We build switchboards for factories and data centres, and I want our own main switch in them: a fixed three-pole air circuit breaker, 4000 a year, to IEC 60947-2. It carries 4000 A all day at 690 V, 50 Hz, and gives off no more than 700 W. It has to break 50 kA at 440 V (105 kA peak) within 80 ms of the trip signal. If the fault is further down the line, it must be able to stay shut while a smaller breaker clears it. Insulation is 1000 V, with 12 kV impulse. Overload, short circuit and earth fault must trip it with no outside supply.

The cubicle is fixed. The shelf has four M10 holes on 422 x 100. Phases are 126 mm apart, and the busbars come in from the rear, centred 105 and 223 above the shelf. Each connection is five copper bars 60 x 10 on edge, with two 13 mm holes 30 apart and 12 from the end, for M12 bolts. We hold the bars 200 mm behind the terminals. You have 500 wide, 350 deep and 350 high with the controls at rest. The operator's face must pass a door opening of 300 x 340. Keep it under 60 kg, and let a hoist pick it up.

One person works it by hand, with no power on site. Nothing should need more than 200 N, or 50 N to open or close. It should be ready to close within 10 seconds, and the contacts must move equally fast whoever does it. After an opening we want to reclose at once, without preparing anything first. The front has to be IP20. We also need four changeover contacts for signalling.

**Design reasoning**

**What the cubicle and the fault ask for**

- Current: at 3.5 A/mm², 4000 A needs at least 1143 mm² of copper everywhere.
- Fault: at 105 kA peak, phases 126 apart push each other with 2×10⁻⁷ × 105,000² / 0.126 = 17.5 kN/m. Half the 200 mm of free bar plus the 39 mm terminal puts 2.4 kN sideways on a terminal.
- Hand: 200 N at most, yet the closing speed may not depend on the operator.

**1. Mechanism in front of the poles**

Three poles at 126 make 378. With two 3 mm side plates the body is 384 wide, and the feet reach 446. A mechanism beside the poles would add the 94 mm over its plates, giving 540 against a limit of 500. It therefore stands in front, behind a nose 268 wide that passes the door. An earthed steel bulkhead, 4 mm thick, separates it from the poles and carries it.

**2. Each pole in its own pair of shells**

One moulding for all three poles would need a large mould, and one flaw would scrap the lot. Two half shells, split along the pole's middle, let conductors and contacts drop in sideways. They are compression moulded in SMC. Three tie rods clamp the stack. The rods are 375 long against 378, so their screws always draw the side plates onto the shells. The bulkhead is shorter too, and its tabs are shimmed afterwards.

A 4 mm lifting plate stays on each side plate. Its two windows fit over tabs on the side plate, and the upper tie rod's screw holds it there, so it cannot slip off. With 54 kg on slings at 45°, each eye takes 265 N upward and 265 N inward, 22 mm above the side plate's edge. That is 5.8 N m, or 24 N/mm² in a section of 91 x 4. Each tab carries 132 N at 5 mm, or 20 N/mm². The steel yields at 235.

**3. Eleven fingers instead of one contact**

Current squeezing through a contact point pushes it open with the square of the current. A single contact at 105 kA would be thrown off with several kN. Eleven fingers see an estimated 38 to 49 N each, and each main tip presses with 86 N × 45/54 = 72 N. A finger is longer below its pin than above, so the current's loop adds to that pressure.

- Ten main fingers, 7.5 thick with 17.9 left beside the pin, give 1340 mm², or 3.0 A/mm².
- Eleven braids of 105 mm² give 1155 mm², or 3.5 A/mm². This is the tightest copper section, and it counts on the arcing finger carrying its share.
- The arcing finger touches first and parts last, so the silver main tips are spared.
- The main tips open about 29 mm.

**4. The arc goes up**

A horn and runners lead it between 14 steel splitters, which cut it into 15 short arcs. The gas turns twice in a baffle and leaves through 182 holes of 3 mm in the top, away from the operator. The moving carrier's web closes off the mechanism's window.

**5. Forked terminals**

A single blade offers the bars two faces; a fork offers four. Two 15 mm blades stand 34 apart. One bar lies outside each, and three lie between with two 2 mm packers. Three M8 screws hold the fork to a 56 mm copper stud. The side load of 2.4 kN × 27.5 mm is 66 N m, and the bars' clamped ends can add 17.5 kN/m × (0.2 m)² / 12 = 58 N m. Over a 20 mm lever that asks 6.2 kN of the three screws together.

**6. Springs close it; the hand only charges them**

Closing directly by hand would make the speed the operator's. Two nested springs go from 370 to 860 N over 39 mm and store 24 J. Closing takes 13 J into the opening and contact springs and about 3 J of friction. Charging in one 68° stroke at 95 mm radius would need 24 J / 0.113 m = 213 N on average, which is too much. A ratchet spreads it over six strokes.

Twin cams draw a drive lever back. When released, the lever throws a toggle just past centre. The toggle then stays put by itself, so the springs can be recharged with the breaker closed, ready for an immediate reclosing.

**7. One shaft for all poles**

A 25 mm shaft of S355 turns 60° in four split bronze bearings. Glass-epoxy links insulate it from the carriers. Opening releases about 13 J; a bought oil damper rated at 16 J takes the estimated 10 J left after friction.

**8. Tripping with very little power**

The trip unit lives on current transformers round the lower studs, so it has no energy to drive a solenoid through the latch. Instead, a magnet holds an armature against a spring of 40 to 26 N. A short pulse diverts the flux, and the spring does 0.33 J of work over 10 mm. Half-moon shafts turn the latch load into a light push. At an estimated 310 N mm with 50 kA flowing, the red button's 10 mm arm needs 31 N. Return springs bring that to about 44 N.

**Making it, 4000 a year**

- Fingers (132,000) and splitters (168,000): blanked from strip.
- Side plates: stamped, with four tabs bent afterwards. Bulkhead, feet and sheet brackets: cut and bent; holes near bends are drilled later. Lifting plates, barriers and the bars' packers: cut flat.
- Conductors: hot forged in copper with 3° or more of draft, milled where they seat, silver plated. Terminals: sawn from extruded copper, silver plated.
- Shells, carriers and chutes: compression moulded; holes across the pull are drilled in jigs.
- Front and side covers in PC-ABS, sensor cases and rear covers in PBT: injection moulded. Edges where mould halves shut on each other lean 3°.
- Charging cams, drive and trip levers, toggle links: case-hardened steel; the bores of levers and links are ground. Pawls, latch cam and ratchet wheel: sintered.
- Shafts and pins: turned, but for the two half-moon shafts, which are investment cast with their button arms; necks and pin holes of the welded main shaft are finished after welding.
- Bought: damper, braids, auxiliary switch, terminal strips, stroke counter, bushes, magnet, fasteners.

**Assembly**

1. Braze the tips and plate the fingers, weld on the braids, and pin the fingers into the carrier.
2. Close the shells round the contacts. From the rear, add sensor, covers and terminals.
3. Stack the poles on the tie rods. Add bulkhead, main shaft, damper, side plates, lifting plates and feet; tighten, then shim the bulkhead.
4. Build the mechanism between its plates, bolt it on, pin the toggle and hook in the opening springs.
5. Fit actuator, switch, chutes, terminal deck, wiring and trip unit.
6. Fit the covers and barriers, then test: without the fault indicator in the front cover, the lock-out bars closing.

**Check against the brief**

| Target | Verdict |
|---|---|
| Shelf, phase pitch, bar heights and holes | Sizes met: feet 422 x 100, poles 126 apart, terminals at 105 and 223, 13 mm holes 30 apart. M12 bolts missed: the bars need M12 studs, and the buyer must be asked before release whether these will do |
| 500 x 350 x 350 | Met: 446 x 315 x 340 with barriers and lifting plates, handle at rest |
| Door 300 x 340 | Met: 268 x 307 |
| 60 kg | Estimate 54 kg (poles 31, chutes 5, frame 8.2, mechanism 8, rest 1.6); to be weighed |
| Hoist | Two lifting plates stay on the breaker: estimated 24 N/mm², against 235; to be load-tested before release |
| 200 N, ready in 10 s | Estimated 7 N m / 0.095 m = 74 N, six strokes at one a second; to be tested |
| 50 N to open or close | Opening about 44 N, little margin; both to be tested |
| Equal speed | Met by the stored energy |
| Immediate reclosing | Met after opening by the button, if recharged after closing; missed after a fault trip, when the fault indicator bars closing until it is pressed back. Question to the buyer, to be answered before release: may that press stay? Leaving out the lock-out lever would meet the target, but let anyone close straight back onto the fault |
| 4000 A, 700 W | 3 × 4000² × an estimated 12 µΩ = 576 W; to be tested |
| 50 kA, 105 kA peak, staying shut | To be tested |
| 80 ms | Estimate 5 for the actuator, 30 for the shaft, 20 for the arc; to be tested |
| IEC 60947-2, 1000 V, 12 kV, IP20 | To be tested |
| Trips without supply | To be tested, above all at low current |
| Four changeover contacts | Met: one block of four, wired to twelve terminals |

Weak spots still open:

- The bars overlap the blades by only about 23 mm, so the joints carry some 1 A/mm². All five bars and all four faces are needed, and the temperature test decides. If it fails, longer blades must widen the overlap; 35 mm of depth is free.
- Neighbouring packs stand 42 apart. An M12 x 110 bolt would end 65 from its pole's middle, but the groove for a barrier between the poles begins at 61. The packs therefore need M12 studs 115 long, with a nut at each end; twelve must come in the box with their nuts, and so must the twelve copper packers; none of these is in the model yet. That leaves 11 mm between live ends, where 12 kV asks for 14, so a barrier of 2.5 mm laminate stands in each groove and reaches 17 mm past the studs. Round it, the way from nut to nut is at least 29 mm. The barriers come with every breaker, snap over a peg in the groove and are in place for the 12 kV test. The middle pack's studs go in through an outer pole's holes, before its bars are fitted. The barrier on that side has to come out for this. If it is not put back, the 12 kV is lost, and the fitting instructions must say so. That alone doesn't remove the hazard: the barrier or its groove must change before release, so that a missing one can't go unnoticed.
- Beyond the fault indicator's lock-out, no device stops repeated closing onto a fault. By hand this is slow; a charging motor would need such a device.

design.py (build123d, millimetres) builds the pieces and their assembly, and ends with product, the parts list, where each made piece names the folder of its shop programs. Part 1 of 6:

FILE: design.py
"""Fixed three-pole air circuit breaker, 4000 A frame, with a hand-charged stored-energy mechanism."""
from itertools import pairwise
from math import acos, asin, atan2, cos, degrees, dist, radians, sin, sqrt, tan

from build123d import *


def polar(p, r, a):
    return (p[0] + r * cos(radians(a)), p[1] + r * sin(radians(a)))


def bearing(p, q):
    return degrees(atan2(q[1] - p[1], q[0] - p[0]))


def swung(p, pivot, a):
    return polar(pivot, dist(pivot, p), bearing(pivot, p) + a)


def meet(p, r, q, s, hand):
    """The joint of a link r from p and a link s from q, left (1) or right (-1) of p to q."""
    d = dist(p, q)
    return polar(p, r, bearing(p, q) + hand * degrees(acos((r * r + d * d - s * s) / (2 * r * d))))


def on_ray(p, a, q, r):
    """Where a link r from q ends on the ray that leaves p at the angle a."""
    d, b = dist(p, q), radians(bearing(p, q) - a)
    return polar(p, d * cos(b) + sqrt(r * r - (d * sin(b)) ** 2), a)


def grown(box, by):
    return (box[0] - by, box[1] + by, box[2] - by, box[3] + by)


def neck(d):
    """The radius of the neck of a DIN 1469 pin."""
    return {4: 1.2, 8: 2.5}[d]


# Pairs are (y, z) in a side view, (x, z) in a front view and (x, y) from above. y = 0 is the face of the side covers.
O = (0, 0)
RIGHT, LEFT, REAR, FRONT, UP, DOWN = (1, 0, 0), (-1, 0, 0), (0, 1, 0), (0, -1, 0), (0, 0, 1), (0, 0, -1)
SIDES = (-1, 1)
CUT = Mode.SUBTRACT
RUN, PRESS, GAP, DRAFT, FORGE_DRAFT = 0.06, 0.03, 0.2, 0.5, 3
SHUT_OFF = 3  # the lean of an edge along which a mould's halves shut on each other

# Screw holes
M3_HOLE, M4_HOLE, M5_HOLE, M6_HOLE, M8_HOLE = 3.4, 4.5, 5.5, 6.6, 9  # ISO 273 medium
M4_WELL, M4_BOSS, M6_SINK, M4_CLINCH, M5_CLINCH, M6_CLINCH = 8.6, 12, 13.4, 5.4, 6.4, 8.7
SMALL_HOLE, SMALL_PILOT, SMALL_BOSS = 3.2, 2.4, 6  # for tapping screws of 2.9

# Materials
SHEET, PLATE, WELDABLE, FREE = "steel DC01", "mild steel S235", "structural steel S355", "free-cutting steel 11SMnPb30"
HARD, TOUGH, STAINLESS, WIRE = "case-hardening steel 16MnCr5", "alloy steel 42CrMo4", "stainless steel 303", "spring steel"
COPPER, WINDING, BRASS, BRONZE, CORE_STRIP = "copper ETP", "copper winding", "brass C360", "sintered bronze", "grain-oriented electrical steel"
MAIN_TIP, FIXED_TIP, ARC_TIP = "silver contact AgNi", "silver contact AgSnO2", "tungsten-copper contact"
COVER, CLEAR, NYLON, POLYESTER, THERMOSET = "PC-ABS V0", "PC V0", "PA6-GF30 V0", "PBT-GF30 V0", "BMC"
GLASS_MAT, GLASS_CLOTH, RUBBER, SILICONE = "GPO-3 laminate", "G10 laminate", "rubber NBR", "silicone"
SINTERED, LONG_FIBRE, ACETAL, FLUORORUBBER, URETHANE = "sintered steel", "SMC", "acetal (POM)", "rubber FKM", "rubber PU"

# Frame
HALF_WIDTH, HEIGHT, BACK, WALL = 192, 311, 218, 2.5
SIDE_T, SIDE_TOP, SIDE_FRONT, SIDE_BACK, SIDE_BOTTOM = 3, 303, WALL + GAP, 214, 3
SIDE_IN = HALF_WIDTH - SIDE_T
TIE_RODS, TIE_D, TIE_THREAD, TIE_DRAW = [(77, 14), (172, 14), (204, 269)], 10, 16, 1.5
INNER_HALF, SHIM_T = SIDE_IN - 2, 1.5  # the six moulded shells set the width, within 2.4 each way; all else between the side plates is shorter, or shimmed
ARCH, ARCH_OUTER, ARCH_INNER, ARCH_DROP = (124, 157), 37, 25, 6
EARTH_D, EARTH_L, EARTH_WASHER = 8, 20, (8.4, 18, 2)  # M8, with room for a cable lug 5 thick under a DIN 6796 washer
LIFT_TABS, LIFT_TAB_W, LIFT_Z, LIFT_OUT, LIFT_WINDOW = [ARCH[0] + 36 * s for s in SIDES], 22, 242, 7, 19
LIFT_T, LIFT_TOP, LIFT_EYE, LIFT_EYE_D = 4, 340, (ARCH[0], 325), 14
SIDE_HOLES = {4: [(9, 286), (17, 288), (37, 288), (46, 288), (156, 61)], 5: [(204, 254), (47, 101), (190, 98), (18, 24), (110, 167)], 6: [(47, 113)], 8: [(ARCH[0], 213)], 17: [(14, 177)]}
SIDE_SLOTS, SHAFT_HOLE = {3: (27, 35, 19, 35), 1.4: (18, 21, 218, 240)}, 19
BULKHEAD_Y, BULKHEAD_T, BULKHEAD_Z = 64, 4, (8, 304.5)
SIDE_LEDGES = [(BULKHEAD_Y + BULKHEAD_T, 44, SIDE_TOP), (44, 12, 299), (9, SIDE_FRONT, 291.5)]  # rear end, front end and level of the ledges that the side cover laps over
SIDE_STEPS = [(y, z - (rear - y) * tan(radians(SHUT_OFF))) for rear, end, z in SIDE_LEDGES for y in (rear, end)]  # they lean with the cover's lip
FOOT_T, FOOT_OUT, FOOT_HIGH, FOOT_LOW, FOOT_STEP = 4, 223, 36, 18, 37
FOOT_BOLTS, FOOT_BOLT_X, FOOT_BOLT_D = (57, 157), 211, 11  # M10 fixing bolts, ISO 273 medium
FOOT_HOLES = {M6_HOLE: TIE_RODS[:2], 5: [(ARCH[0], 21)], 4: [(16, 12)]}
TAB_X, TAB_Z, TAB_W, TAB_FRONT, TAB_ROOT = SIDE_IN - SHIM_T, 253, 20, 12.5, 11
TAB_SCREWS = [(18, TAB_Z), (36, TAB_Z)]
BULKHEAD_WINDOW = (70, 64, 50)  # level, width and height of the window before each pole
FLOOR_T, FLOOR_FLANGE, FLOOR_SCREWS = 2, 19, [(s * 126, 14) for s in SIDES]
RAIL_X, RAIL_Y, RAIL_Z, RAIL_W, RAIL_T, RAIL_FOOT = 121, 14, (129, 240), 12, 1.5, 16
RAIL_SCREW_Z = (RAIL_Z[0] - 10, RAIL_Z[1] + 10)
GROMMETS, GROMMET_HOLE = [(x, 29) for x in (-108, 108, 144)], 9
TIE_BAR_X, TIE_BAR_Z, SENSOR_PLUG = (42, 100), 286, (36, 66)
WIRED = "Strip screw-1"  # the harnesses are laid after this

# Covers
NOSE_HALF, NOSE_BOTTOM, NOSE_TOP = 134, 2, 309
NOSE = (-NOSE_HALF, NOSE_HALF, NOSE_BOTTOM, NOSE_TOP)
WING, WING_DEPTH = (NOSE_HALF, HALF_WIDTH, NOSE_BOTTOM - 0.5, HEIGHT), BULKHEAD_Y + BULKHEAD_T - GAP
WING_TONGUE = (NOSE_HALF - WALL, NOSE_HALF + 2, 4, 288)  # the front cover holds it down
WING_RIM, FLUTE_PITCH, FLUTE_W, FLUTE_DEPTH, FLUTES = 10, 2, 1.7, 0.2, 27
WING_RIM_END, WING_LIP_Z = HALF_WIDTH - 5, BULKHEAD_Z[1] + 0.8
FACE_Y, FACE_R = -52, 1290
WINDOW_Z, WINDOW_Y, WINDOW_PAD = 237, -41.5, 117
PANE = grown((-NOSE_HALF, NOSE_HALF, WINDOW_Z, NOSE_TOP), -0.4)
PILLAR_X, PILLAR_Z, PILLAR_Y = 126, (24, 273), WINDOW_Y + WALL
PILLAR_FLATS, PILLAR_STUD, PILLAR_NECK, PILLAR_THREAD = 8, 7, 2, 10
COVER_SEAT_Y, WINDOW_SEAT_Y = -42, -43.5
WING_SCREW_X, WING_SCREW_Z, WING_SEAT_Y, WING_TAB_Y, WING_TAB_W = 182, (24, 252), 3.5, 6, 14
PANEL = (-70, 50, 18, 235)
TROUGH = (-64, -48, 21, 231)
PANEL_SCREWS, PANEL_BACK, PANEL_EAR, PANEL_EAR_H = [(x, z) for x in (-76, 56) for z in (40, 190)], -41, -37.5, 16
LABEL, COUNTER_WINDOW, KNOCK_OUT, KNOCK_OUT_D = (59, 123, 38, 99), (57, 88, 147, 157), (72, 197), 24
BUTTON_X, BUTTON_W, BUTTON_H, BUTTON_Z = 26.5, 27, 28, {"open": 187, "close": 143.5}
BUTTON_FACE, BUTTON_RIM, BUTTON_TRAVEL = -52.3, -44, 5.5
BUTTON_PLATE_Y, BUTTON_PLATE_T, BUTTON_SCREWS = BUTTON_RIM + BUTTON_TRAVEL, 1.5, [(19, 165.3), (34, 165.3)]
PUSH_RIB = (5.5, 8.5, -2, 6.5)
FLAG_WINDOWS = [(212.5, 223), (87, 98)]
INDICATOR, INDICATOR_D, INDICATOR_FACE = (-36, 218), 7.5, FACE_Y + 0.5
INDICATOR_STEM, INDICATOR_SLEEVE, INDICATOR_RING, INDICATOR_RING_Y, INDICATOR_TRAVEL = 6, (-48.5, -40), (4.5, 1), -41.2, 5.5
INDICATOR_BORE, INDICATOR_MOUTH, INDICATOR_LEAD = INDICATOR_STEM + 0.3, 6.8, 18  # the O-ring's bore, and its lead-in to ISO 3601-2
DECK_TOP, DECK_HALF, DECK_SCREWS = 307, NOSE_HALF - 0.3, [(-22, 283), (22, 283)]
STRIP_X, STRIP_Y, STRIP_L, STRIP_W, STRIP_H, STRIP_WAYS, STRIP_PITCH, STRIP_SCREW = 84, 11.5, 90, 16, 12, 14, 5.08, 40.5
BLANKS, BLANK_PITCH, DECK_TRAY, TRAY_DEPTH, TRAY_RIB_X = 4, 17.5, (-35, 35, 30, BULKHEAD_Y - WALL), 2, 25
DECK_FOOT, DECK_FOOT_H, DECK_RIB, DECK_RIB_H, DECK_LEG, STRIP_BODY, STRIP_SLOT = 34, 27, (54, 55.6), 8, (19, 8, 2), 74, (72, 9)

# Trip unit
UNIT, UNIT_FACE, UNIT_BACK = (-51, 51, 241, 303), -44, -4
UNIT_SCREWS, UNIT_EARS = [(-26, 296), (19, 296), (-36, 248), (36, 248)], [(-61, 262), (61, 262)]
UNIT_EAR_X, UNIT_EAR_H, UNIT_WALL = 68, 20, 2
BOARD, BOARD_T, BOARD_FACE, BOARD_Z = (96, 56), 1.6, -35, (UNIT[2] + UNIT[3]) / 2
BOARD_Y, BOARD_PLUGS, PLUG_WINDOW = BOARD_FACE + BOARD_T, [(-18, 274.5), (9, 274.5)], (-33, 33, 266, 288)
COLUMNS = [-37 + 22.5 * k for k in range(4)]  # long delay, short delay, instantaneous, earth fault
SETTINGS = [*[(x, 287.5) for x in COLUMNS], *[(x, 260) for x in COLUMNS if x != COLUMNS[2]]]  # four thresholds above, three times below
DIP_BODY, DIP_H, DIP_WINDOW, DIP_WAYS = (12.3, 9.8), 6, (12, 7), [2.54 * (k - 1.5) for k in range(4)]
RATING_PLUG = (COLUMNS[2] - 8, COLUMNS[2] + 8, 245, 264)
LAMPS, LAMP_D, TEST_X = [(x, 296.5) for x in COLUMNS], 3, 45
TEST_SOCKET, KEYS = (TEST_X, 253), {(TEST_X, 287): (5, 11, 2), (TEST_X, 265): (5, 5, 2.4)}
KEY_MAT, KEY_PROUD, KEY_SWITCH = 1, 0.8, 2.25
MAT, MAT_FEET = (38, 48.3, 258, 295), [(40, 260), (40, 270), (TEST_X, 276), (40, 282), (40, 293)]
PLUG_NETS = ("S1 STAR M1 MID +12V COIL", "S2 STAR M2 MID S3 STAR M3 MID STANDBY GND TRIPPED ZONE")

# Poles
PITCH = 126
POLES = (-PITCH, 0, PITCH)
POLE_FRONT, POLE_REAR, POLE_BOTTOM, POLE_FLOOR, CHAMBER = BULKHEAD_Y + BULKHEAD_T, 209, 20, 25, 55
SHELL_PARTING, SHELL_SKIN, SHELL_WALL, RIM_RELIEF = 59, 60, 6, 0.5  # the stack of poles bears on ribs and bosses, never on the rims
TIE_BOSS_D, TIE_SLEEVE_D, TIE_SLEEVE_L = 18, 14, 6  # the sleeve lengthens the creepage path to the earthed rods
SLEEVE_PLAY, TONGUE_INSET, TONGUE_H = 0.5, 2.2, 2  # the sleeves' places may differ by 0.4 between two halves
SHELL_FILLET, BAY_FILLET = 1, 1.5
FRONT_WALL, DUCT_ROOF, PARTITION, SHELF, REAR_WALL = 73, 33, 170, 162, 199  # the front or lower face of each wall
DUCT_WEBS, DUCT_HALF = (104, 126, 148, PARTITION), 20
SHELL_RIBS_Y, SHELL_RIBS_Z = (72, 128, 173, 205), (36, 85, 140, 206, 256, 296)
RIB_IN, FIN_FOOT, FIN_STEP, TERMINAL_PAD_TOP = 58.3, 57, 116, 262
POLE_SCREW_X, POLE_SCREW_Z, POLE_PILOT, POLE_PILOT_L, POLE_BOSS_Y, POLE_SLOT = 36, (110, 209), 4, 16, (88, 78), 8
LINK_WINDOW, LINK_LINTEL = (-17, 17, 156, 211), 200.5  # in the bulkhead, and its top in the pole's front wall
SCREEN, SCREEN_R, SILL = (FRONT_WALL + 1, 112, 198, 215), 125.8, (FRONT_WALL + 1, 107.7, 81, 86)  # the carrier's web runs close under the screen and behind the sill
TERMINAL_Z = LOWER_Z, UPPER_Z = (105, 223)
TERMINAL_HALF, TERMINAL_H, TERMINAL_BASE, BLADE_T, BLADE_L, TERMINAL_SCREWS = 32, 56, 10, 15, 39, (-19, 0, 19)
BLADE_LEAD, BLADE_CHANNEL, SHROUD_WALL, SHROUD_L, HOOD_L, WASHER_T = 1, (12, 1), 2.3, 15, 28, 0.8
BARB, BARB_L, BARB_W, BARB_SHAFT_X, BARB_SHAFT_W = 0.6, 1.8, 12, TERMINAL_HALF - 1, 2.7
# Five bars of 60 x 10, holed 12 from their ends, lap all four faces of a fork: one outside each blade, and three between them with two copper packers of 2.
BAR_HOLES, BAR_HOLE_D = [(27.5, -15), (27.5, 15)], 13
STUD_D, STUD_THREAD, REAR_THREAD, TERMINAL_RELIEF = 56, 17, 9, 1
LOWER_SCREWS, LOWER_THREAD, LOWER_SUNK = [(s * 38, LOWER_Z) for s in SIDES], 12, 0.3
REAR_COVER_Y, REAR_COVER_Z, REAR_SCREWS, REAR_SPIGOT = 206, (75, 187), [(-17.5, 178), (17.5, 178)], 11
BARRIER_Z, BARRIER_SLOT, BARRIER_RIB, BARRIER_KEY = sum(TERMINAL_Z) / 2, 3.6, 3, 30
REAR_NOTCH, REAR_GAP = (3, 7.5), (34, 8)
PHASE_BARRIER, PHASE_T, PHASE_PEG, PHASE_PEG_D = (POLE_REAR, 260, POLE_FLOOR, 260), 2.5, (214, 148), 4  # it reaches past the ends of the bars' studs
RETAINER_TOP, RETAINER_HORN, RETAINER_PEG, RETAINER_HALF = 40, 42, (214, BACK, 28, 32), SHELL_PARTING + 2.3
SNAP_X, SNAP_NOTCH_W, SNAP_Z = 30, 7, POLE_FLOOR + 1.2
SNAP_W, SNAP_T, SNAP_BARB = 5, 1, (REAR_COVER_Y + 2, POLE_FLOOR - 0.85)
SENSOR_Y, SENSOR_R, SENSOR_FOOT, SENSOR_WALL, SENSOR_LABEL = (PARTITION + SHELL_WALL, REAR_COVER_Y), 53, 38, 2, (-20, 20, 36, 56)
FORMER_BORE, FORMER_OUTSIDE, FORMER_W, LEAD_SLOT = 70, 90, 7.5, (-5, 5, 28, 32)
WINDING_GAP, WINDING_GAP_WAY = 4, 40  # on the outer rim, a winding's first and last turns fan apart round the former's gate
CORE_BORE, CORE_BUILD, CORE_W, COIL_BUILD = 76, 1.2, 3.2, {"Supply": 4, "Measuring": 1.5}
SUPPLY_Y, FORMER_Y = SENSOR_Y[0] + SENSOR_WALL + COIL_BUILD["Supply"], SENSOR_Y[1] - SENSOR_WALL - COIL_BUILD["Measuring"]
LID_Z, LID_HALF, LID_NECK, LID_FRONT, LID_LEDGE, LID_FLARE = 299, 57.5, 51.5, 76, 83, (95, 100)
VENT_X, VENT_Y, VENT_W, VENT_PITCH, VENT_ROWS = (6, 42.5), 100, 9.5, 12.4, 7
LID_SCREWS = [(s * x, y) for s in SIDES for x, y in ((41, 87.5), (48.5, 135), (48.5, 173))]
CHUTE_SCREWS, CHUTE_SEAT = [(-25, 204), (25, 204)], 305.5
NUT_BAR, NUT_BAR_HALF = (198, 210, 287.5, 295.5), 35
CHUTE_Z, SPLITTER_Z, SPLITTER_HALF, SPLITTER_T, FILTER_Z, FILTER_T = 232, (236, 289), 43.2, 2, LID_Z, 3
SPLITTERS, RUNNERS = [103 + 5.3 * k for k in range(14)], (97, 178)
FILTER, FILTER_HOLE, FILTER_PITCH, FILTER_ROWS = (-44, 44, 93.7, 186.8), 3, 5.5, {-2: 6, 2: 7}  # each row's place in its vent, and its holes
FINGER_GRIP, FINGER_GRIP_DEPTH = [(23, LID_FRONT - 2), (19.5, 91, 2)], 32
CHUTE_THROAT, CHUTE_FACE, CHUTE_BACK, CHUTE_NOTCH = (-40.5, 40.5, 94, 185), LID_LEDGE + 0.3, 190.3, (183.5, 257)
CHUTE_SLIDE, TOE_TOP, TOE_H, TOE_HALF = LID_LEDGE - FRONT_WALL - SHELL_WALL, HEIGHT - FINGER_GRIP_DEPTH, 10, 47.5  # the chute's toe hooks under the pole's ledge
CHUTE_RELIEF, CHUTE_RELIEF_R = (49, CHUTE_Z + 4), 10  # in the upper conductor's corners, where the chute comes down before it slides forward
SPLITTER_MOUTH, SPLITTER_VEE, SPLITTER_SLIT, RUNNER_L, BAFFLE_T, BAFFLE_X, BAFFLE_SLOT = 24, 26, (2, 36), 18, 4, 22, (36, 6)

# Contacts, laid out as they first touch
# Closed, each tip presses with 72 N. A finger is longer below its pin than above, so at 105 kA peak the current's loop adds 30 N or more, against 38 to 49 N of constriction.
CARRIER_PIVOT, FINGER_PIVOT, CARRIER_EYE = (128, 85), (135, 143), (99.5, 180)
FINGER_T, FINGER_PITCH, CARRIER_HALF, COMB_T, COMB_H = 7.5, 7.7, 54.6, 3.8, 40
FINGERS = [FINGER_PITCH * k + (COMB_T + GAP) * ((k > 1) - (k < -1)) for k in range(-5, 6)]  # four, three and four, with a rib of the carrier between
PACK_HALF, COMB_X = FINGERS[-1] + FINGER_T / 2, (FINGERS[6] + FINGERS[7]) / 2
MAIN_FINGERS = [x for x in FINGERS if x]
CONTACT_Y, CONTACT_Z, ARC_Z, ARC_LEAD, TIP_T, TIP_H = 166, 197, 216, 2, 3, 10
FIXED_X, FIXED_W = 24, 40
FINGER_TAIL = (119, 80)
FINGER_BELLY, FINGER_BACK, FINGER_SEAT = [(148, FINGER_PIVOT[1], 30), (CONTACT_Y - TIP_T, 182, 10)], [(122, 147, 10), (FINGER_TAIL[0], 108, 10)], 3.5
MAIN_HEAD, ARCING_HEAD = [(CONTACT_Y - TIP_T, 206, 2), (143, 206, 6)], [(CONTACT_Y - TIP_T, 223, 2), (154, 230, 2), (143, 198, 10)]
CONTACT_SPRING, CONTACT_SPRING_L, PIP_D, PIP_H = (FINGER_TAIL[0], 188), 25, 3.8, 3
CARRIER_WEB, TRUNNION_D, TRUNNION_SEAT, TRUNNION_L, FINGER_PIN_D = (109, FINGER_TAIL[0], SILL[2], 210), 12, 10, 5, 8
CARRIER_CHEEK, CARRIER_LIP, CARRIER_EYE_R, CARRIER_EYE_ROOTS = [(116, 71, 10), (141, 71, 10), (149, 147, 15)], [(112, 209.3), (CARRIER_WEB[0], 197)], 9, (158, 193)
CARRIER_POCKETS, CARRIER_SKIN, CHEEK_RELIEF = [(21 * k, z, 18, 27) for k in range(-2, 3) for z in (113, 143)], 5, 0.8
PAD_X, PAD_W, PAD_Z = 35, 34, (162, 190)
UPPER_BLOCK, NOSE_Z, HORN_HALF, HORN_TOP = (184, REAR_WALL, 169, 256), (186, 208), 10, 231
LOWER_BLOCK = (152, PARTITION, 72, 135)
BRAID_W, BRAID_END, BRAID_LAP, BRAID_TOP, BRAID_EYE, TAPES, TAPE_PITCH, TAPE_GAP = 7.4, 18, 10, 71, 4, 42, 0.62, 0.05
BRAID_SEAT = (PARTITION - GAP - BRAID_END, 75)

# Mechanism
PLATE_IN, PLATE_T = 43, 4
PLATE_OUT = PLATE_IN + PLATE_T
MAIN, MAIN_D, HUB_R, SOCKET_D, SOCKET_L = (44, 200), 25, 18, 16, 25
HUB_BORE, BLOCK_BORE, NECK_W = MAIN_D + 0.1, 24, 16
CAMSHAFT, DRIVE, TRIP, PAWL, ANCHOR = (3, 100), (-26, 133), (19, 188), (10, 224), (39, 15)
CLOSE_SHAFT, OPEN_SHAFT, FLAG = (-31, 157), (-31, 178), (-22, 217.5)
SPACERS = [(-9, 62), (-8, 230), (46, 265)]
FLANGE_X, FLANGE_Z = 80, (40, 80, 248, 270)
PLATE_FRONT, PLATE_BOTTOM, PLATE_TOP, PLATE_SHOULDER, PLATE_CHIN = -39, 6, 280, 238, (190, 198)
PLATE_BROWS, LOWER_FLANGE, EAR_BOTTOM = (-18, -30), (30, 90), 248
LIP_TOP, LIP_X, HORN_R, PIN_WAY_D = 178, 65, 8.5, 9  # the lower flange runs on upward as a lip, which stiffens the plate behind its buffer block
DAMPER_X, DAMPER_Y, DAMPER_D, DAMPER_L, DAMPER_STROKE, DAMPER_SPARE = 155, 20, 12, 64, 10, 1  # M12 x 1
DAMPER_ROD, DAMPER_BUTTON, DAMPER_NUT, DAMPER_HOLE = 4, (10, 4), (14, 5), 12.2
ANGLE_LEG, ANGLE_T, ANGLE_W, ANGLE_Z = 60, 8, 36, 236
DAMPER_SCREWS = [(DAMPER_X + s * 11.5, ANGLE_Z + 22) for s in SIDES]
BLOCKS, BLOCK_W, BLOCK_SCREW = (-174, -105, 105, 174), 14, 20
BEARING_BLOCK = (0, BULKHEAD_Y - MAIN[0], -BLOCK_SCREW - 7, BLOCK_SCREW + 7)
FRAME_NUTS = [*[(s * FLANGE_X, z) for s in SIDES for z in FLANGE_Z], *[(x, MAIN[1] + s * BLOCK_SCREW) for x in BLOCKS for s in SIDES], *DAMPER_SCREWS]
CRANK_R, CRANK_OPEN, CRANK_T, POLE_LINK = 32, -84, 5, 30
TRIP_R, TRIP_SET, TRIP_RIM, SHORT_LINK, LONG_LINK, OVER_CENTRE = 40, 254, 31, 32, 43.5, 10
HEEL_R, HEEL_ROOT, HEEL_ARC = 30, 23.5, (30, 53)  # the heel's angles count from the line to the main shaft
SADDLE_R, SADDLE_ARC = 17.5, (10, 240)  # the trip buffer
LINK_HALF, LEAF_T, EYE_R, EYE_D, STUD_BORE, LINK_WAIST = 4, 4, 7, 8.1, 7.1, 8
DRIVE_D, DRIVE_HUB, CLOSER_BORE, PAWL_SPACER = 14, 11.5, 14.1, 5.1
LEAF_X = LINK_HALF + GAP
MID_CRANK_X = LEAF_X + LEAF_T + GAP
OUTER_GRIP, MIDDLE_GRIP = LEAF_X + CRANK_T + GAP, MID_CRANK_X + CRANK_T + GAP
CHEEK_X, CHEEK_T, CAM_X, CAM_T, LATCH_X, LATCH_T = 16.5, 5, 22, 6, -36.9, 5
CAM_SEAT, RATCHET_SEAT = (17, 14), (13, 10.5)  # the diameter, and the width over the flats
CAMSHAFT_D, JOURNAL_D, CAM_SPACER = 18, 14, -LATCH_X - LATCH_T - CAM_X - CAM_T
KNEE_GRIP, ROLLER_GRIP, ROLLER_NOSE, ANCHOR_GRIP = CHEEK_X + CHEEK_T + GAP, CAM_X + CAM_T + GAP, 4.5, PLATE_IN - 1
KNEE_R, ROLLER_R, ROLLER_BORE, ROLLER_ARM, CAM_BASE = 7, 8, 10, 30, 12
CAM_DWELL, CAM_PEAK, CAM_LATCH, CAM_TIP, CAM_TIP_R = 10, 318, 326, 337, 2.5  # the rollers park 11 degrees short of the rounded tips
OVERDRAW, PARKED = 1.6, 0.6  # at the peak and at the latch the cams hold the drive lever so much further back than the trip latch needs to reset
CAM_HOLES = [polar(O, 17, a) for a in (230, 300)]  # they hold the cam while its track is milled
KNEE_PAST, OVERRUN = 1.5, 6  # at rest on its buffers the drive lever has pushed the knee so far past centre, and it can swing on so far before its rollers reach the cams
LEVER_PIN_D, LEVER_PIN_SEAT, LEVER_PIN_NOSE, LEVER_PIN_HALF = 13, 12, 11.8, 41
CUSHION_X, CUSHION_W, CUSHION_B, CUSHION_T, CUSHION_SEAT, CUSHION_WAY = 35, 14, 18, 17, 3.5, 110  # the closing buffers
PEG_D, PEG_L, ANVIL_B, ANVIL_T, ANVIL_L = 6, 8, 20, 12, 2 * (PLATE_IN - CUSHION_X)
SPRING_ARM, SPRING_SET, SPRING_FOOT, SPRING_CAP, SPRING_GUIDE = 68, -17.5, 7.5, 6, 63
GUIDE_D, GUIDE_OUTSIDE, GUIDE_VENT, SPRING_SPIGOT, SPIGOT_H, SPRING_PLATE_HALF = 12, 20, 3, 30.5, 3, CHEEK_X - 0.3
ANCHOR_PINS = [(ANCHOR[0] + s * 8, ANCHOR[1]) for s in SIDES]
ARM_R, ARM_OPEN, ARM_X, ARM_EYE, ARM_PIN_L, OPENER_PIN, BUFFER_R = 26, 150, 49, 8, 28, (42, 294), 7
OPENER_END, OPENER_NECK = 4, 3.2
OPENER_X = ARM_X + ARM_PIN_L - OPENER_END
MOON_R, MOON_LIP, MOON_BITE, STRIKER_ARM, STRIKER_R, STRIKER_D = 5, 58, 2.5, 10, 2.5, 3.4
MOON_BODY, MOON_BAND = 9.2, 2
RATCHET_ROOT, RATCHET_TIP, TOOTH, PAWL_R, PAWL_BACK = 26, 30, 15, 40, 30
DRIVE_TIP, HOLD_TIP, STROKE = 130, 29, 68
LAST_TOOTH = DRIVE_TIP + STROKE + 360 - (CAM_LATCH - 1)  # the sixth stroke drives the cams well over their peak, to just short of the latch
FIRST_TOOTH = LAST_TOOTH - 6 * TOOTH
CAM_STROKES = [min(DRIVE_TIP + STROKE - FIRST_TOOTH + 4 * TOOTH * k, CAM_LATCH) for k in range(6)]
HOLD_X, PUSH_X, ROOT_X = -51.3, -56, -60.3
GRIP_Y, GRIP_Z, GRIP_PINS = (-55, -43), (78, 212), [(-47.5, 110), (-47.5, 170)]
SKIRT_Z, ROOT_TOP, ROOT_BACK = TROUGH[2] + 1, 190, [(-36, 146, 20), (4, 148, 8)]
STOP_FLATS, STOP_COLLAR, STOP_STUD, STOP_NECK = 13, -PLATE_OUT - PUSH_X, 15, 2.5
POST_X, HANDLE_SPRING_X, HANDLE_ANCHOR = 39, -65, (48, 36)
LATCH_SPAN, RESET_SPAN, RETURN_SPAN, PAWL_SPAN, LUG_T = 29, 50, 44, 25, 1.6
IN_LUG = -1  # how far behind the middle of a lug's hole the hook bears
RATCHET_W = -PLATE_OUT - 0.3 - PUSH_X
SPRING_FLAG_TURN, FLAG_HUB, FLAG_T, CHARGE_FLAG_X = 13, 10.2, 3, 34
FLAG_X, FLAG_TAIL, FLAG_TAIL_R = PLATE_OUT + FLAG_HUB + 0.3, polar(FLAG, 40, 297), 4
FLAG_LUG, FLAG_LUG_X = polar(CAMSHAFT, 14, 250), CHARGE_FLAG_X - LUG_T / 2
FLAG_POST = polar(FLAG_LUG, PAWL_SPAN, 340)
FORK_L, POSITION_VANE, CHARGE_VANE = 55, (22.8, 25.3, 166, 220), (49, 51, 167, 196)  # a vane has two radii and two angles
COUNTER, COUNTER_Y, COUNTER_SHAFT, COUNTER_ARM, COUNTER_ARM_R = (56, 90, 141, 163), (-46, -16), (-23, 152), 38, 2
SHELF_Y, SHELF_T, SHELF_SCREWS, COUNTER_SCREWS = (-18, 2), 3, [(-8, 115), (-8, 126)], [(64, -7), (82, -7)]
ACTUATOR, ACTUATOR_TRAVEL, SLIDER_Y, SLIDER_T, SLIDER_NOSE = (-79, 160), 10, -22, 3, 1.2
STRIKE_X, STRIKE_PIN, NOSE_R = -72, (4, 26), 2
RESET_X, RESET_Z, RESET_WIRE, RESET_R, RESET_PITCH, RESET_TOE, RESET_REACH, RESET_SET = -66, 148, 4, 7, 4.2, 34.5, 64.5, 6
SLEEVE_SEAT, SLEEVE_D, SLEEVE_BORE, SLEEVE_END = 11, 14, 8.3, RESET_X - RESET_WIRE / 2 - GAP
YOKE_HALF, YOKE_Y, COIL_Y, COIL_L, COIL_D, ARMATURE_Y, MAGNET_Y = 13, -4, 2, 22, 24, 21, 27
YOKE_T, ARMATURE_D, STEM_D, ARMATURE_GUIDE, BOBBIN_D, BOBBIN_CHEEK, BOBBIN_ROOT = 2, 12, 10, (12.1, 13), 15.2, 1.5, 0.5
BRACKET_SCREWS = [(ACTUATOR[0] + s * 5.5, 133) for s in SIDES]
AUX_X, AUX_Z, AUX_DEPTH, AUX_THROW, AUX_OPEN = -153, (130, 172), 36, 5, 210
AUX_SCREWS = [(AUX_X + s * 10, 137) for s in SIDES]
RAIL_SCREWS = [(s * RAIL_X, z) for s in SIDES for z in RAIL_SCREW_Z]
BULKHEAD_TAPS = [*DECK_SCREWS, *BRACKET_SCREWS, *AUX_SCREWS, *RAIL_SCREWS, *FLOOR_SCREWS]

# The linkage latched, charged and closed
TOGGLE_SET = polar(TRIP, TRIP_R, TRIP_SET)
CRANK_PIN = polar(MAIN, CRANK_R, CRANK_OPEN)
CRANK_CLOSED = meet(MAIN, CRANK_R, TOGGLE_SET, SHORT_LINK + LONG_LINK, 1)
MAIN_TURN = bearing(MAIN, CRANK_CLOSED) - CRANK_OPEN
TOGGLE_LINE = bearing(TOGGLE_SET, CRANK_CLOSED)
KNEE_CLOSED = polar(TOGGLE_SET, SHORT_LINK, TOGGLE_LINE + OVER_CENTRE)
CRANK_HELD = meet(MAIN, CRANK_R, KNEE_CLOSED, LONG_LINK, 1)
KNEE_CHARGED = meet(TOGGLE_SET, SHORT_LINK, CRANK_PIN, LONG_LINK, -1)
FIRED = bearing(DRIVE, polar(TOGGLE_SET, SHORT_LINK, TOGGLE_LINE + KNEE_PAST))
DRIVE_TURN = FIRED - bearing(DRIVE, KNEE_CHARGED)
TOGGLE_STOP = polar(polar(TOGGLE_SET, 18, TOGGLE_LINE + OVER_CENTRE), EYE_R + 3, TOGGLE_LINE + OVER_CENTRE + 90)
LATCH_PIN = polar(PAWL, 22, 232)
LATCH_NOSE = polar(CAMSHAFT, 24, 65)
MOON_TURN = 2 * degrees(asin(BUTTON_TRAVEL / 2 / STRIKER_ARM))

# The linkage as it stands: open and discharged
KNEE = on_ray(polar(DRIVE, 150, FIRED), FIRED + 180, CRANK_PIN, LONG_LINK)
TOGGLE_PIN = meet(TRIP, TRIP_R, KNEE, SHORT_LINK, -1)
LINK_CLOSED = bearing(KNEE_CLOSED, CRANK_HELD) - bearing(MAIN, CRANK_HELD) + CRANK_OPEN - bearing(KNEE, CRANK_PIN) + 0.2
TRIP_TURN = TRIP_SET - bearing(TRIP, TOGGLE_PIN) % 360
PAWL_LIFT = bearing(PAWL, LATCH_PIN) - bearing(PAWL, meet(PAWL, dist(PAWL, LATCH_PIN), TRIP, TRIP_RIM + 4, -1))
MOON_HELD, CLOSE_HELD = [MOON_LIP - 90 + bearing(shaft, pivot) - bearing(shaft, meet(shaft, MOON_R, pivot, dist(pivot, shaft) - MOON_BITE, -1))
                         for shaft, pivot in ((OPEN_SHAFT, PAWL), (CLOSE_SHAFT, DRIVE))]
LINK_PIN = meet(CARRIER_PIVOT, dist(CARRIER_PIVOT, CARRIER_EYE), CRANK_PIN, POLE_LINK, -1)
CARRIER_OPEN = bearing(CARRIER_PIVOT, LINK_PIN) - bearing(CARRIER_PIVOT, CARRIER_EYE)
ROLLER = swung(meet(DRIVE, ROLLER_ARM, CAMSHAFT, CAM_BASE + ROLLER_R, -1), DRIVE, -OVERRUN)
SPRING_PIN = polar(DRIVE, SPRING_ARM, FIRED + SPRING_SET)
CUSHION = polar(SPRING_PIN, LEVER_PIN_NOSE / 2 + CUSHION_T, CUSHION_WAY)
SPRING_BOTTOM, SPRING_TOP = (ANCHOR[0], ANCHOR[1] + SPRING_FOOT), (ANCHOR[0], SPRING_PIN[1] - ROLLER_R - SPRING_CAP)
INNER_BOTTOM, INNER_TOP = polar(SPRING_BOTTOM, SPIGOT_H, 90), polar(SPRING_TOP, SPIGOT_H, 270)
FLAG_SLOT_END = swung(swung(ROLLER, DRIVE, -DRIVE_TURN), CAMSHAFT, -SPRING_FLAG_TURN)
ARM_PIN = polar(MAIN, ARM_R, ARM_OPEN)
DAMPER_Z = ARM_PIN[1] + ARM_EYE + DAMPER_BUTTON[1] + DAMPER_SPARE
BUFFER = polar(ARM_PIN, ARM_EYE + BUFFER_R, ARM_OPEN - degrees(acos((HUB_R - ARM_EYE) / ARM_R)))
PUSH_Y = OPEN_SHAFT[0] - BUTTON_TRAVEL / 2 - STRIKER_R
PUSH_RIB_X = BUTTON_X + (PUSH_RIB[0] + PUSH_RIB[1]) / 2
HANDLE_STOP, HANDLE_POST = polar(CAMSHAFT, 39, 285), polar(CAMSHAFT, 18, -10)
INDICATOR_END = SLIDER_Y - ACTUATOR_TRAVEL / 2
RESET_NOSE = (SLIDER_Y - SLIDER_NOSE + NOSE_R, RESET_Z)
RESET_TOE_WAY = bearing(RESET_NOSE, OPEN_SHAFT) + degrees(asin((RESET_R - NOSE_R - RESET_WIRE / 2) / dist(RESET_NOSE, OPEN_SHAFT)))
AUX_TOP = polar(MAIN, AUX_THROW, AUX_OPEN)[1] - HUB_R

# Ratchet pawls: the pivot, and the turn at which the tip lies on the back of a tooth
PAWL_EYE, PAWL_LUG = polar(O, PAWL_R, -PAWL_BACK), polar(O, PAWL_R + 8, -PAWL_BACK)
PAWL_TIP, PAWL_NOSE, PAWL_FLANKS = (RATCHET_ROOT + 1.4, -0.8), 0.8, (-5, -55)  # the middle and the radius of its nose, and the ways of its flanks


def pawl_seat(tip):
    pivot, face = polar(CAMSHAFT, PAWL_R, tip - PAWL_BACK), tip - (tip - FIRST_TOOTH) % TOOTH
    crest, root = polar(CAMSHAFT, RATCHET_TIP, face), polar(CAMSHAFT, RATCHET_ROOT, face + TOOTH)
    back = bearing(crest, root)
    turn = bearing(pivot, on_ray(polar(crest, PAWL_NOSE, back - 90), back, pivot, dist(PAWL_EYE, PAWL_TIP))) - bearing(PAWL_EYE, PAWL_TIP)
    lug = polar(pivot, dist(PAWL_EYE, PAWL_LUG), turn - PAWL_BACK)
    return pivot, turn, lug, polar(lug, PAWL_SPAN, tip + 72)


PUSH_PIVOT, PUSH_TURN, PUSH_LUG, PUSH_POST = pawl_seat(DRIVE_TIP)
HOLD_PIVOT, HOLD_TURN, HOLD_LUG, HOLD_POST = pawl_seat(HOLD_TIP)
ROOT_BORES = {CAMSHAFT: 10, PUSH_PIVOT: 6, PUSH_POST: 4, HANDLE_POST: 4, **dict.fromkeys(GRIP_PINS, 3)}

# Each of these shafts has a cross pin that a spring pulls: axis, x, way of the pin, way of the pull, length
CROSS_PINS = {"closing shaft": (CLOSE_SHAFT, POST_X, 100, -90, LATCH_SPAN), "opening shaft": (OPEN_SHAFT, -POST_X, -100, 90, LATCH_SPAN),
              "opening pawl": (PAWL, -POST_X, -5, 90, RETURN_SPAN), "trip lever": (TRIP, POST_X, 64, 101, RESET_SPAN)}


def hook_and_post(axis, x, way, pull, length):
    hook = polar(axis, 10 + 2 / tan(radians(pull)), way)
    return x, hook, polar(hook, length, way + pull)


HOOKS = {name: hook_and_post(*pin) for name, pin in CROSS_PINS.items()}

# Half-moon shafts: the way the flat faces as they stand, its ends, and the way of the striker
MOONS = {"closing shaft": (bearing(CLOSE_SHAFT, DRIVE) - MOON_LIP + CLOSE_HELD, (LATCH_X - 1.4, LATCH_X + LATCH_T + 0.7), 270 - MOON_TURN / 2 + CLOSE_HELD),
         "opening shaft": (bearing(OPEN_SHAFT, PAWL) + MOON_LIP - MOON_HELD, (-LINK_HALF - 1, LINK_HALF + 6), 90 + MOON_TURN / 2 - MOON_HELD)}
STRIKE_WAY = MOONS["opening shaft"][2] + 180

# Closing pawl
TAIL_FRONT, TAIL_BACK = bearing(DRIVE, CLOSE_SHAFT) - 11.5, 70
CLOSER_THRUST = 140  # the way in which the latch cam's nose pushes
CLOSER_FACE = polar(LATCH_NOSE, 4, CLOSER_THRUST)
CLOSER_HEEL, CLOSER_TOE, CLOSER_EYE = polar(DRIVE, 8, 270), polar(CLOSER_FACE, 2, CLOSER_THRUST + 90), polar(DRIVE, 15, 35)


def closer_lift(nose):
    """How far the latch cam's nose holds the closing pawl up while it passes under it."""
    sole = bearing(CLOSER_HEEL, CLOSER_TOE)
    drop = dist(DRIVE, CLOSER_HEEL) * sin(radians(sole - bearing(DRIVE, CLOSER_HEEL))) + 4
    return bearing(DRIVE, nose) + degrees(asin(drop / dist(DRIVE, nose))) - sole


CLOSER_LIFT = closer_lift(swung(LATCH_NOSE, CAMSHAFT, -CAM_LATCH))
CLOSER_LUG = swung(CLOSER_EYE, DRIVE, CLOSER_LIFT)
CLOSER_POST, CLOSER_STOP = polar(CLOSER_LUG, LATCH_SPAN + neck(4) - IN_LUG, 2), polar(polar(DRIVE, 19, TAIL_BACK), 2, TAIL_BACK - 90)

# Closing lock: its nose drops over a flat on the closing shaft's end, until the right shaft arm lifts it out as the breaker opens
LOCK_X, LOCK_R, LOCK_ARM, LOCK_TURN = PLATE_OUT + 0.3, 24, 3, 9
LOCK = polar(CLOSE_SHAFT, -LOCK_R, bearing(CLOSE_SHAFT, DRIVE) - MOON_LIP)
LOCK_LUG = polar(LOCK, 14, -10)
LOCK_POST = polar(LOCK_LUG, PAWL_SPAN, -100)

# Lock-out: on the left plate, in line with the closing lock. It follows the fault indicator out, and its hook then lies over a flat on the closing shaft's other end
LOCKOUT_X, LOCKOUT_TURN, LOCKOUT_PLAY, LOCKOUT_HOOK, LOCKOUT_SHANK = -LOCK_X - LEAF_T, 6.5, 0.5, 4.5, 14
PADDLE_Y, PADDLE_T, PADDLE_ARM, PADDLE_DROP = INDICATOR_SLEEVE[1] + INDICATOR_TRAVEL + 0.7, 1.5, 3, 2.6
LOCKOUT_LUG = polar(LOCK, 11, -10)
LOCKOUT_POST = polar(LOCKOUT_LUG, PAWL_SPAN, 80)

# Charging takes 7 N m at the camshaft. The closing springs give 24 J: opening and contact springs take up 13 J, friction 3 J, and the closing buffers the rest.
# The return spring turns the opening pawl home with 270 to 180 N mm, against 80 N mm of drag from the half-moon's lip on its tail.
# Coil springs: outside, wire, active coils, free length, fitted length; a quarter coil more crosses the hooks
SPRINGS = {
    "contact": (6.5, 1.2, 13, 30, CONTACT_SPRING_L),
    "button": (8, 0.6, 5, 20, BUTTON_PLATE_Y - BUTTON_FACE - 2),
    "closing": (40, 4.5, 10, 138, dist(SPRING_BOTTOM, SPRING_TOP)),
    "inner closing": (27.5, 2.8, 14, 139, dist(SPRING_BOTTOM, SPRING_TOP) - 2 * SPIGOT_H),  # wound the other way
    "actuator": (13.5, 1.2, 7.5, 42.5, YOKE_Y - SLIDER_Y - SLIDER_T),
    "opening": (23, 2.8, 16.5, 80, dist(ARM_PIN, OPENER_PIN) + 2 * neck(8) + 2.8),
    "handle": (9, 1.1, 38, 57, dist(HANDLE_POST, HANDLE_ANCHOR) + 2 * neck(4) + 1.1),
    "reset": (7.5, 1.2, 23.25, 40, RESET_SPAN + 2 * neck(4) + 1.2),
    "return": (7.5, 1.2, 23.25, 40, RETURN_SPAN + 2 * neck(4) + 1.2),
    "latch": (6, 0.6, 19.25, 23, LATCH_SPAN + 2 * neck(4) + 0.6),
    "pawl": (4.4, 0.5, 24.25, 20.5, PAWL_SPAN + IN_LUG + neck(4) + 0.5),
}
SPRING_GRIP = SPRINGS["closing"][0] - 2 * SPRINGS["closing"][1] + 4 * PRESS  # the closing spring's end coil grips a spigot of this size


# Sketch planes and common features

def side(x=0, origin=O):
    """A side view at x. The point named origin becomes the piece's own."""
    return Plane((x, -origin[0], -origin[1]), x_dir=REAR, z_dir=RIGHT)


def front(y=0):
    return Plane.XZ.offset(-y)


def top(z=0):
    return Plane.XY.offset(z)


def about(u, v, w, h):
    return (u - w / 2, u + w / 2, v - h / 2, v + h / 2)


def both(half):
    """The outline whose right half is given."""
    return [*half, *[(-p[0], *p[1:]) for p in reversed(half) if p[0]]]


def outline(*corners, mode=Mode.ADD):
    """A polygon in the open sketch; a corner's third number is its radius."""
    if sum(a[0] * b[1] - a[1] * b[0] for a, b in zip(corners, corners[1:] + corners[:1])) < 0:
        corners = corners[::-1]
    face = Face(Wire.make_polygon([c[:2] for c in corners]))
    for c in corners:
        if len(c) > 2:
            face = face.fillet_2d(c[2], [face.vertices().sort_by_distance((c[0], c[1], 0))[0]])
    add(face, mode=mode)


def rect(box, r=0, mode=Mode.ADD):
    outline(*[(box[u], box[v], r)[:3 if r else 2] for u, v in ((0, 2), (1, 2), (1, 3), (0, 3))], mode=mode)


def discs(d, *centres, mode=Mode.ADD):
    with Locations(*centres):
        Circle(d / 2, mode=mode)


def web(p, r, q, s, mode=Mode.ADD):
    """Two eyes and the web between their tangents."""
    a, b = bearing(p, q), degrees(acos((r - s) / dist(p, q)))
    p1, p2, q1, q2 = polar(p, r, a + b), polar(p, r, a - b), polar(q, s, a + b), polar(q, s, a - b)
    add(Face(Wire([Edge.make_three_point_arc(p1, polar(p, r, a + 180), p2), Edge.make_line(p2, q2), Edge.make_three_point_arc(q2, polar(q, s, a), q1), Edge.make_line(q1, p1)])), mode=mode)


def sector(centre, inner, outer, a, b, mode=Mode.ADD):
    rim, hub = [[polar(centre, r, t) for t in (a, (a + b) / 2, b)] for r in (outer, inner)]
    edges = [Edge.make_line(hub[0], rim[0]), Edge.make_three_point_arc(*rim), Edge.make_line(rim[2], hub[2])]
    add(Face(Wire(edges + ([Edge.make_three_point_arc(*hub[::-1])] if inner else []))), mode=mode)


def angle_section(a, corner, b, t, r):
    """Sheet of thickness t, bent to the inner radius r; a, corner and b lie on its outside."""
    first, second = bearing(a, corner), bearing(corner, b)
    bend = (second - first + 180) % 360 - 180
    inward = 90 if bend > 0 else -90
    inner = polar(corner, t / cos(radians(bend / 2)), first + bend / 2 + inward)
    outline(a, (*corner, r + t), b, polar(b, t, second + inward), (*inner, r), polar(a, t, first + inward))


def raised(sketch, plane, depth, draft=0, mode=Mode.ADD):
    """Extrudes a sketch from its plane; with draft, its walls lean in."""
    bodies = [Solid.extrude(face, plane.z_dir * depth) for face in sketch.faces()]
    if draft:
        bodies = [b.draft([f for f in b.faces() if abs(f.normal_at().dot(plane.z_dir)) < 0.5], plane, draft if depth > 0 else -draft) for b in bodies]
    add(bodies, mode=mode)


def pads(plane, boxes, depth, draft=0, r=0, mode=Mode.ADD):
    with BuildSketch(plane) as sketch:
        for box in boxes:
            rect(box, r)
    raised(sketch.sketch, plane, depth, draft, mode)


def pad(plane, box, depth, draft=0, r=0, mode=Mode.ADD):
    pads(plane, [box], depth, draft, r, mode)


def bosses(plane, d, centres, depth, draft=0, mode=Mode.ADD):
    with BuildSketch(plane) as sketch:
        discs(d, *centres)
    raised(sketch.sketch, plane, depth, draft, mode)


def holes(plane, d, centres, depth, draft=0):
    bosses(plane, d, centres, depth, draft, CUT)


def countersinks(plane, d, centres, angle=90):
    with Locations(plane):
        with Locations(*centres):
            Cone(0, d / 2, d / 2 / tan(radians(angle / 2)), align=(Align.CENTER, Align.CENTER, Align.MAX), mode=CUT)


def turned(start, *steps, edge=0.4):
    """A shaft along x from start; each step is a diameter and the x at which it ends. Both ends are chamfered, and a cone leads up to a press seat."""
    corners, x = [], start
    for before, (d, end), after in zip(steps[:1] + steps, steps, steps[1:] + steps[-1:]):
        corners += [(x + (0 < before[0] - d < 0.5), d / 2), (end - (0 < after[0] - d < 0.5), d / 2)]
        x = end
    first, last = corners[0][1], corners[-1][1]
    with BuildSketch() as sketch:
        outline((start, 0), (start, first - edge), (start + edge, first), *corners[1:-1], (x - edge, last), (x, last - edge), (x, 0))
    revolve(sketch.sketch, Axis.X)


def turned_both_ways(*steps):
    """The same from the middle outward, alike at both ends."""
    turned(-steps[-1][1], *[(d, -inner[1]) for (d, _), inner in zip(steps[:0:-1], steps[-2::-1])], *steps)


def cross_holes(name, turn=0):
    """Size, x and way of the hole for a shaft's cross pin, in the frame of a shaft that stands turned by so much."""
    _, x, a, _, _ = CROSS_PINS[name]
    return [(4, x, a - turn)]


def drill_across(bores):
    for d, x, a in bores:
        with Locations(Pos(x, 0, 0) * Rot(a - 90, 0, 0)):
            Cylinder(d / 2, 20, mode=CUT)


def flatted_bore(centre, d, flats):
    """A bore that slides onto a seat with two driving flats."""
    with BuildSketch(mode=Mode.PRIVATE) as bore:
        discs(d + 0.1, centre)
        rect(about(*centre, 2 * d, flats + 0.1), mode=Mode.INTERSECT)
    add(bore.sketch, mode=CUT)

def ease(sketch, r):
    """Rounds the inside corners of an outline."""
    face = sketch.face()
    fillet([v for v in face.outer_wire().vertices() if sum(face.is_inside(polar(tuple(v), 0.05, a)) for a in range(5, 360, 20)) > 10], r)


def round_off(room, r):
    """Rounds the hollow of a cover that is open to the rear."""
    fillet([edge for level in room.edges().group_by(Axis.Y)[:-1] for edge in level], r)


def sunk(sketch, plane, depth, draft, r):
    """Cuts pockets that open out from their floors on the plane, and rounds these floors."""
    with BuildPart() as room:
        raised(sketch, plane, depth, -draft)
        fillet([edge for edge in room.edges() if plane.contains(edge @ 0.5)], r)
    add(room.part, mode=CUT)


def pockets(plane, boxes, depth, draft, corner, r):
    with BuildSketch(plane) as sketch:
        for box in boxes:
            rect(box, corner)
    sunk(sketch.sketch, plane, depth, draft, r)


def blend(piece, r, longer=0, where=lambda middle: True):
    """Rounds a piece's sharp inside corners, or those that are longer than so much and have their middles there."""
    normals = {edge: [] for edge in piece.edges()}
    for face in piece.faces():
        for edge in face.edges():
            normals[edge].append(face.normal_at(edge @ 0.5))
    sharp = [(edge, ways[0] - ways[-1]) for edge, ways in normals.items() if edge.length > longer and where(edge @ 0.5) and ways[0].get_angle(ways[-1]) > 30]
    fillet([edge for edge, aside in sharp if piece.part.is_inside(edge @ 0.5 + aside * 0.03)], r)


def bow(first, second, box=(-150, 150, -5, 320), r=0):
    """What lies between two depths behind the bowed front face, within a box of the front view."""
    with BuildPart() as layer:
        with BuildSketch(top(-10)):
            sector((0, FACE_Y + FACE_R), FACE_R - second, FACE_R - first, 262, 278)
        extrude(amount=340)
        pad(front(20), box, 120, r=r, mode=Mode.INTERSECT)
    return layer.part


def other_hand(piece):
    with BuildPart() as p:
        add(piece)
        mirror(about=Plane.YZ, mode=Mode.REPLACE)
    return p.part


# Frame

def make_right_side_plate():
    bend = 2 * SIDE_T
    with BuildSketch() as crescent:
        sector(ARCH, 0, ARCH_OUTER, -4, 184)
        discs(2 * ARCH_INNER, polar(ARCH, ARCH_DROP, 270), mode=CUT)
        fillet(crescent.vertices(), 4)
    with BuildPart() as p:
        with BuildSketch(side(SIDE_IN)):
            outline((SIDE_FRONT, SIDE_BOTTOM), (SIDE_BACK, SIDE_BOTTOM, 2), (SIDE_BACK, SIDE_TOP, 2), *SIDE_STEPS)
            for d, centres in SIDE_HOLES.items():
                discs(d, *centres, mode=CUT)
            discs(SHAFT_HOLE, MAIN, mode=CUT)
            discs(M6_HOLE, *TIE_RODS, mode=CUT)
            discs(M5_HOLE, *TAB_SCREWS, mode=CUT)
            discs(EARTH_D, ARCH, mode=CUT)  # M8 clinch stud, for the earth
            add(crescent.sketch, mode=CUT)
            for r, slot in SIDE_SLOTS.items():
                rect(slot, r, CUT)
            for y in LIFT_TABS:
                rect(about(y, LIFT_Z - 2, LIFT_TAB_W + 2 * SIDE_T, LIFT_WINDOW), 1, CUT)
            for z in WING_SCREW_Z:
                rect((0, WING_TAB_Y + bend + 1.5, z - WING_TAB_W / 2 - SIDE_T, z + WING_TAB_W / 2 + SIDE_T), 1, CUT)
        extrude(amount=SIDE_T)
        for y in LIFT_TABS:  # the lifting plates hook under these
            with BuildSketch(front(y)):
                angle_section((SIDE_IN, LIFT_Z + bend + 2), (SIDE_IN, LIFT_Z), (HALF_WIDTH + LIFT_OUT, LIFT_Z), SIDE_T, SIDE_T)
            extrude(amount=LIFT_TAB_W / 2, both=True)
        for z in WING_SCREW_Z:
            with BuildSketch(top(z)):
                angle_section((HALF_WIDTH, WING_TAB_Y + bend + 2), (HALF_WIDTH, WING_TAB_Y), (WING_SCREW_X - 8, WING_TAB_Y), SIDE_T, SIDE_T)
            extrude(amount=WING_TAB_W / 2, both=True)
        holes(front(WING_TAB_Y), M4_CLINCH, [(WING_SCREW_X, z) for z in WING_SCREW_Z], -SIDE_T)  # M4 clinch nuts
    return p.part


def make_left_side_plate():
    return other_hand(make_right_side_plate())


def make_lifting_plate():
    """Its windows fit over two tabs of a side plate, and the upper tie rod's screw keeps it there; the eye takes a shackle"""
    (first, last), (y, z), (middle, _) = LIFT_TABS, TIE_RODS[2], LIFT_EYE
    with BuildPart() as p:
        with BuildSketch(side()):
            outline((first - 20, LIFT_Z - 10, 4), (last + 18, LIFT_Z - 10, 4), (y + 8, z - 8, 4), (y + 8, z + 8, 4),
                    (middle + 15, LIFT_TOP, 12), (middle - 15, LIFT_TOP, 12), (first - 20, LIFT_Z + 13, 4))
            discs(M6_HOLE, TIE_RODS[2], mode=CUT)
            discs(LIFT_EYE_D, LIFT_EYE, mode=CUT)
            for tab in LIFT_TABS:
                rect((tab - LIFT_TAB_W / 2 - 1, tab + LIFT_TAB_W / 2 + 1, LIFT_Z - GAP, LIFT_Z + 7), 1, CUT)
        extrude(amount=LIFT_T / 2, both=True)
    return p.part


def make_right_foot():
    with BuildPart() as p:
        with BuildSketch(front(SIDE_BACK)):
            angle_section((HALF_WIDTH, FOOT_HIGH), (HALF_WIDTH, 0), (FOOT_OUT, 0), FOOT_T, FOOT_T)
        extrude(amount=SIDE_BACK)
        pad(side(HALF_WIDTH), (-10, FOOT_STEP, FOOT_LOW, FOOT_HIGH + 10), FOOT_T, r=3, mode=CUT)
        fillet(p.edges().filter_by(Axis.Z).group_by(Axis.X)[-1] + p.edges().filter_by(Axis.X).group_by(Axis.Z)[-1], 2)
        for d, centres in FOOT_HOLES.items():
            holes(side(HALF_WIDTH), d, centres, FOOT_T)
        holes(top(), FOOT_BOLT_D, [(FOOT_BOLT_X, y) for y in FOOT_BOLTS], FOOT_T)
    return p.part


def tapped_rod(half):
    with BuildPart() as p:
        turned_both_ways((TIE_D, half))
        for s in SIDES:
            holes(side(s * half), 6, [O], -s * TIE_THREAD)  # M6
    return p.part


def make_left_foot():
    return other_hand(make_right_foot())
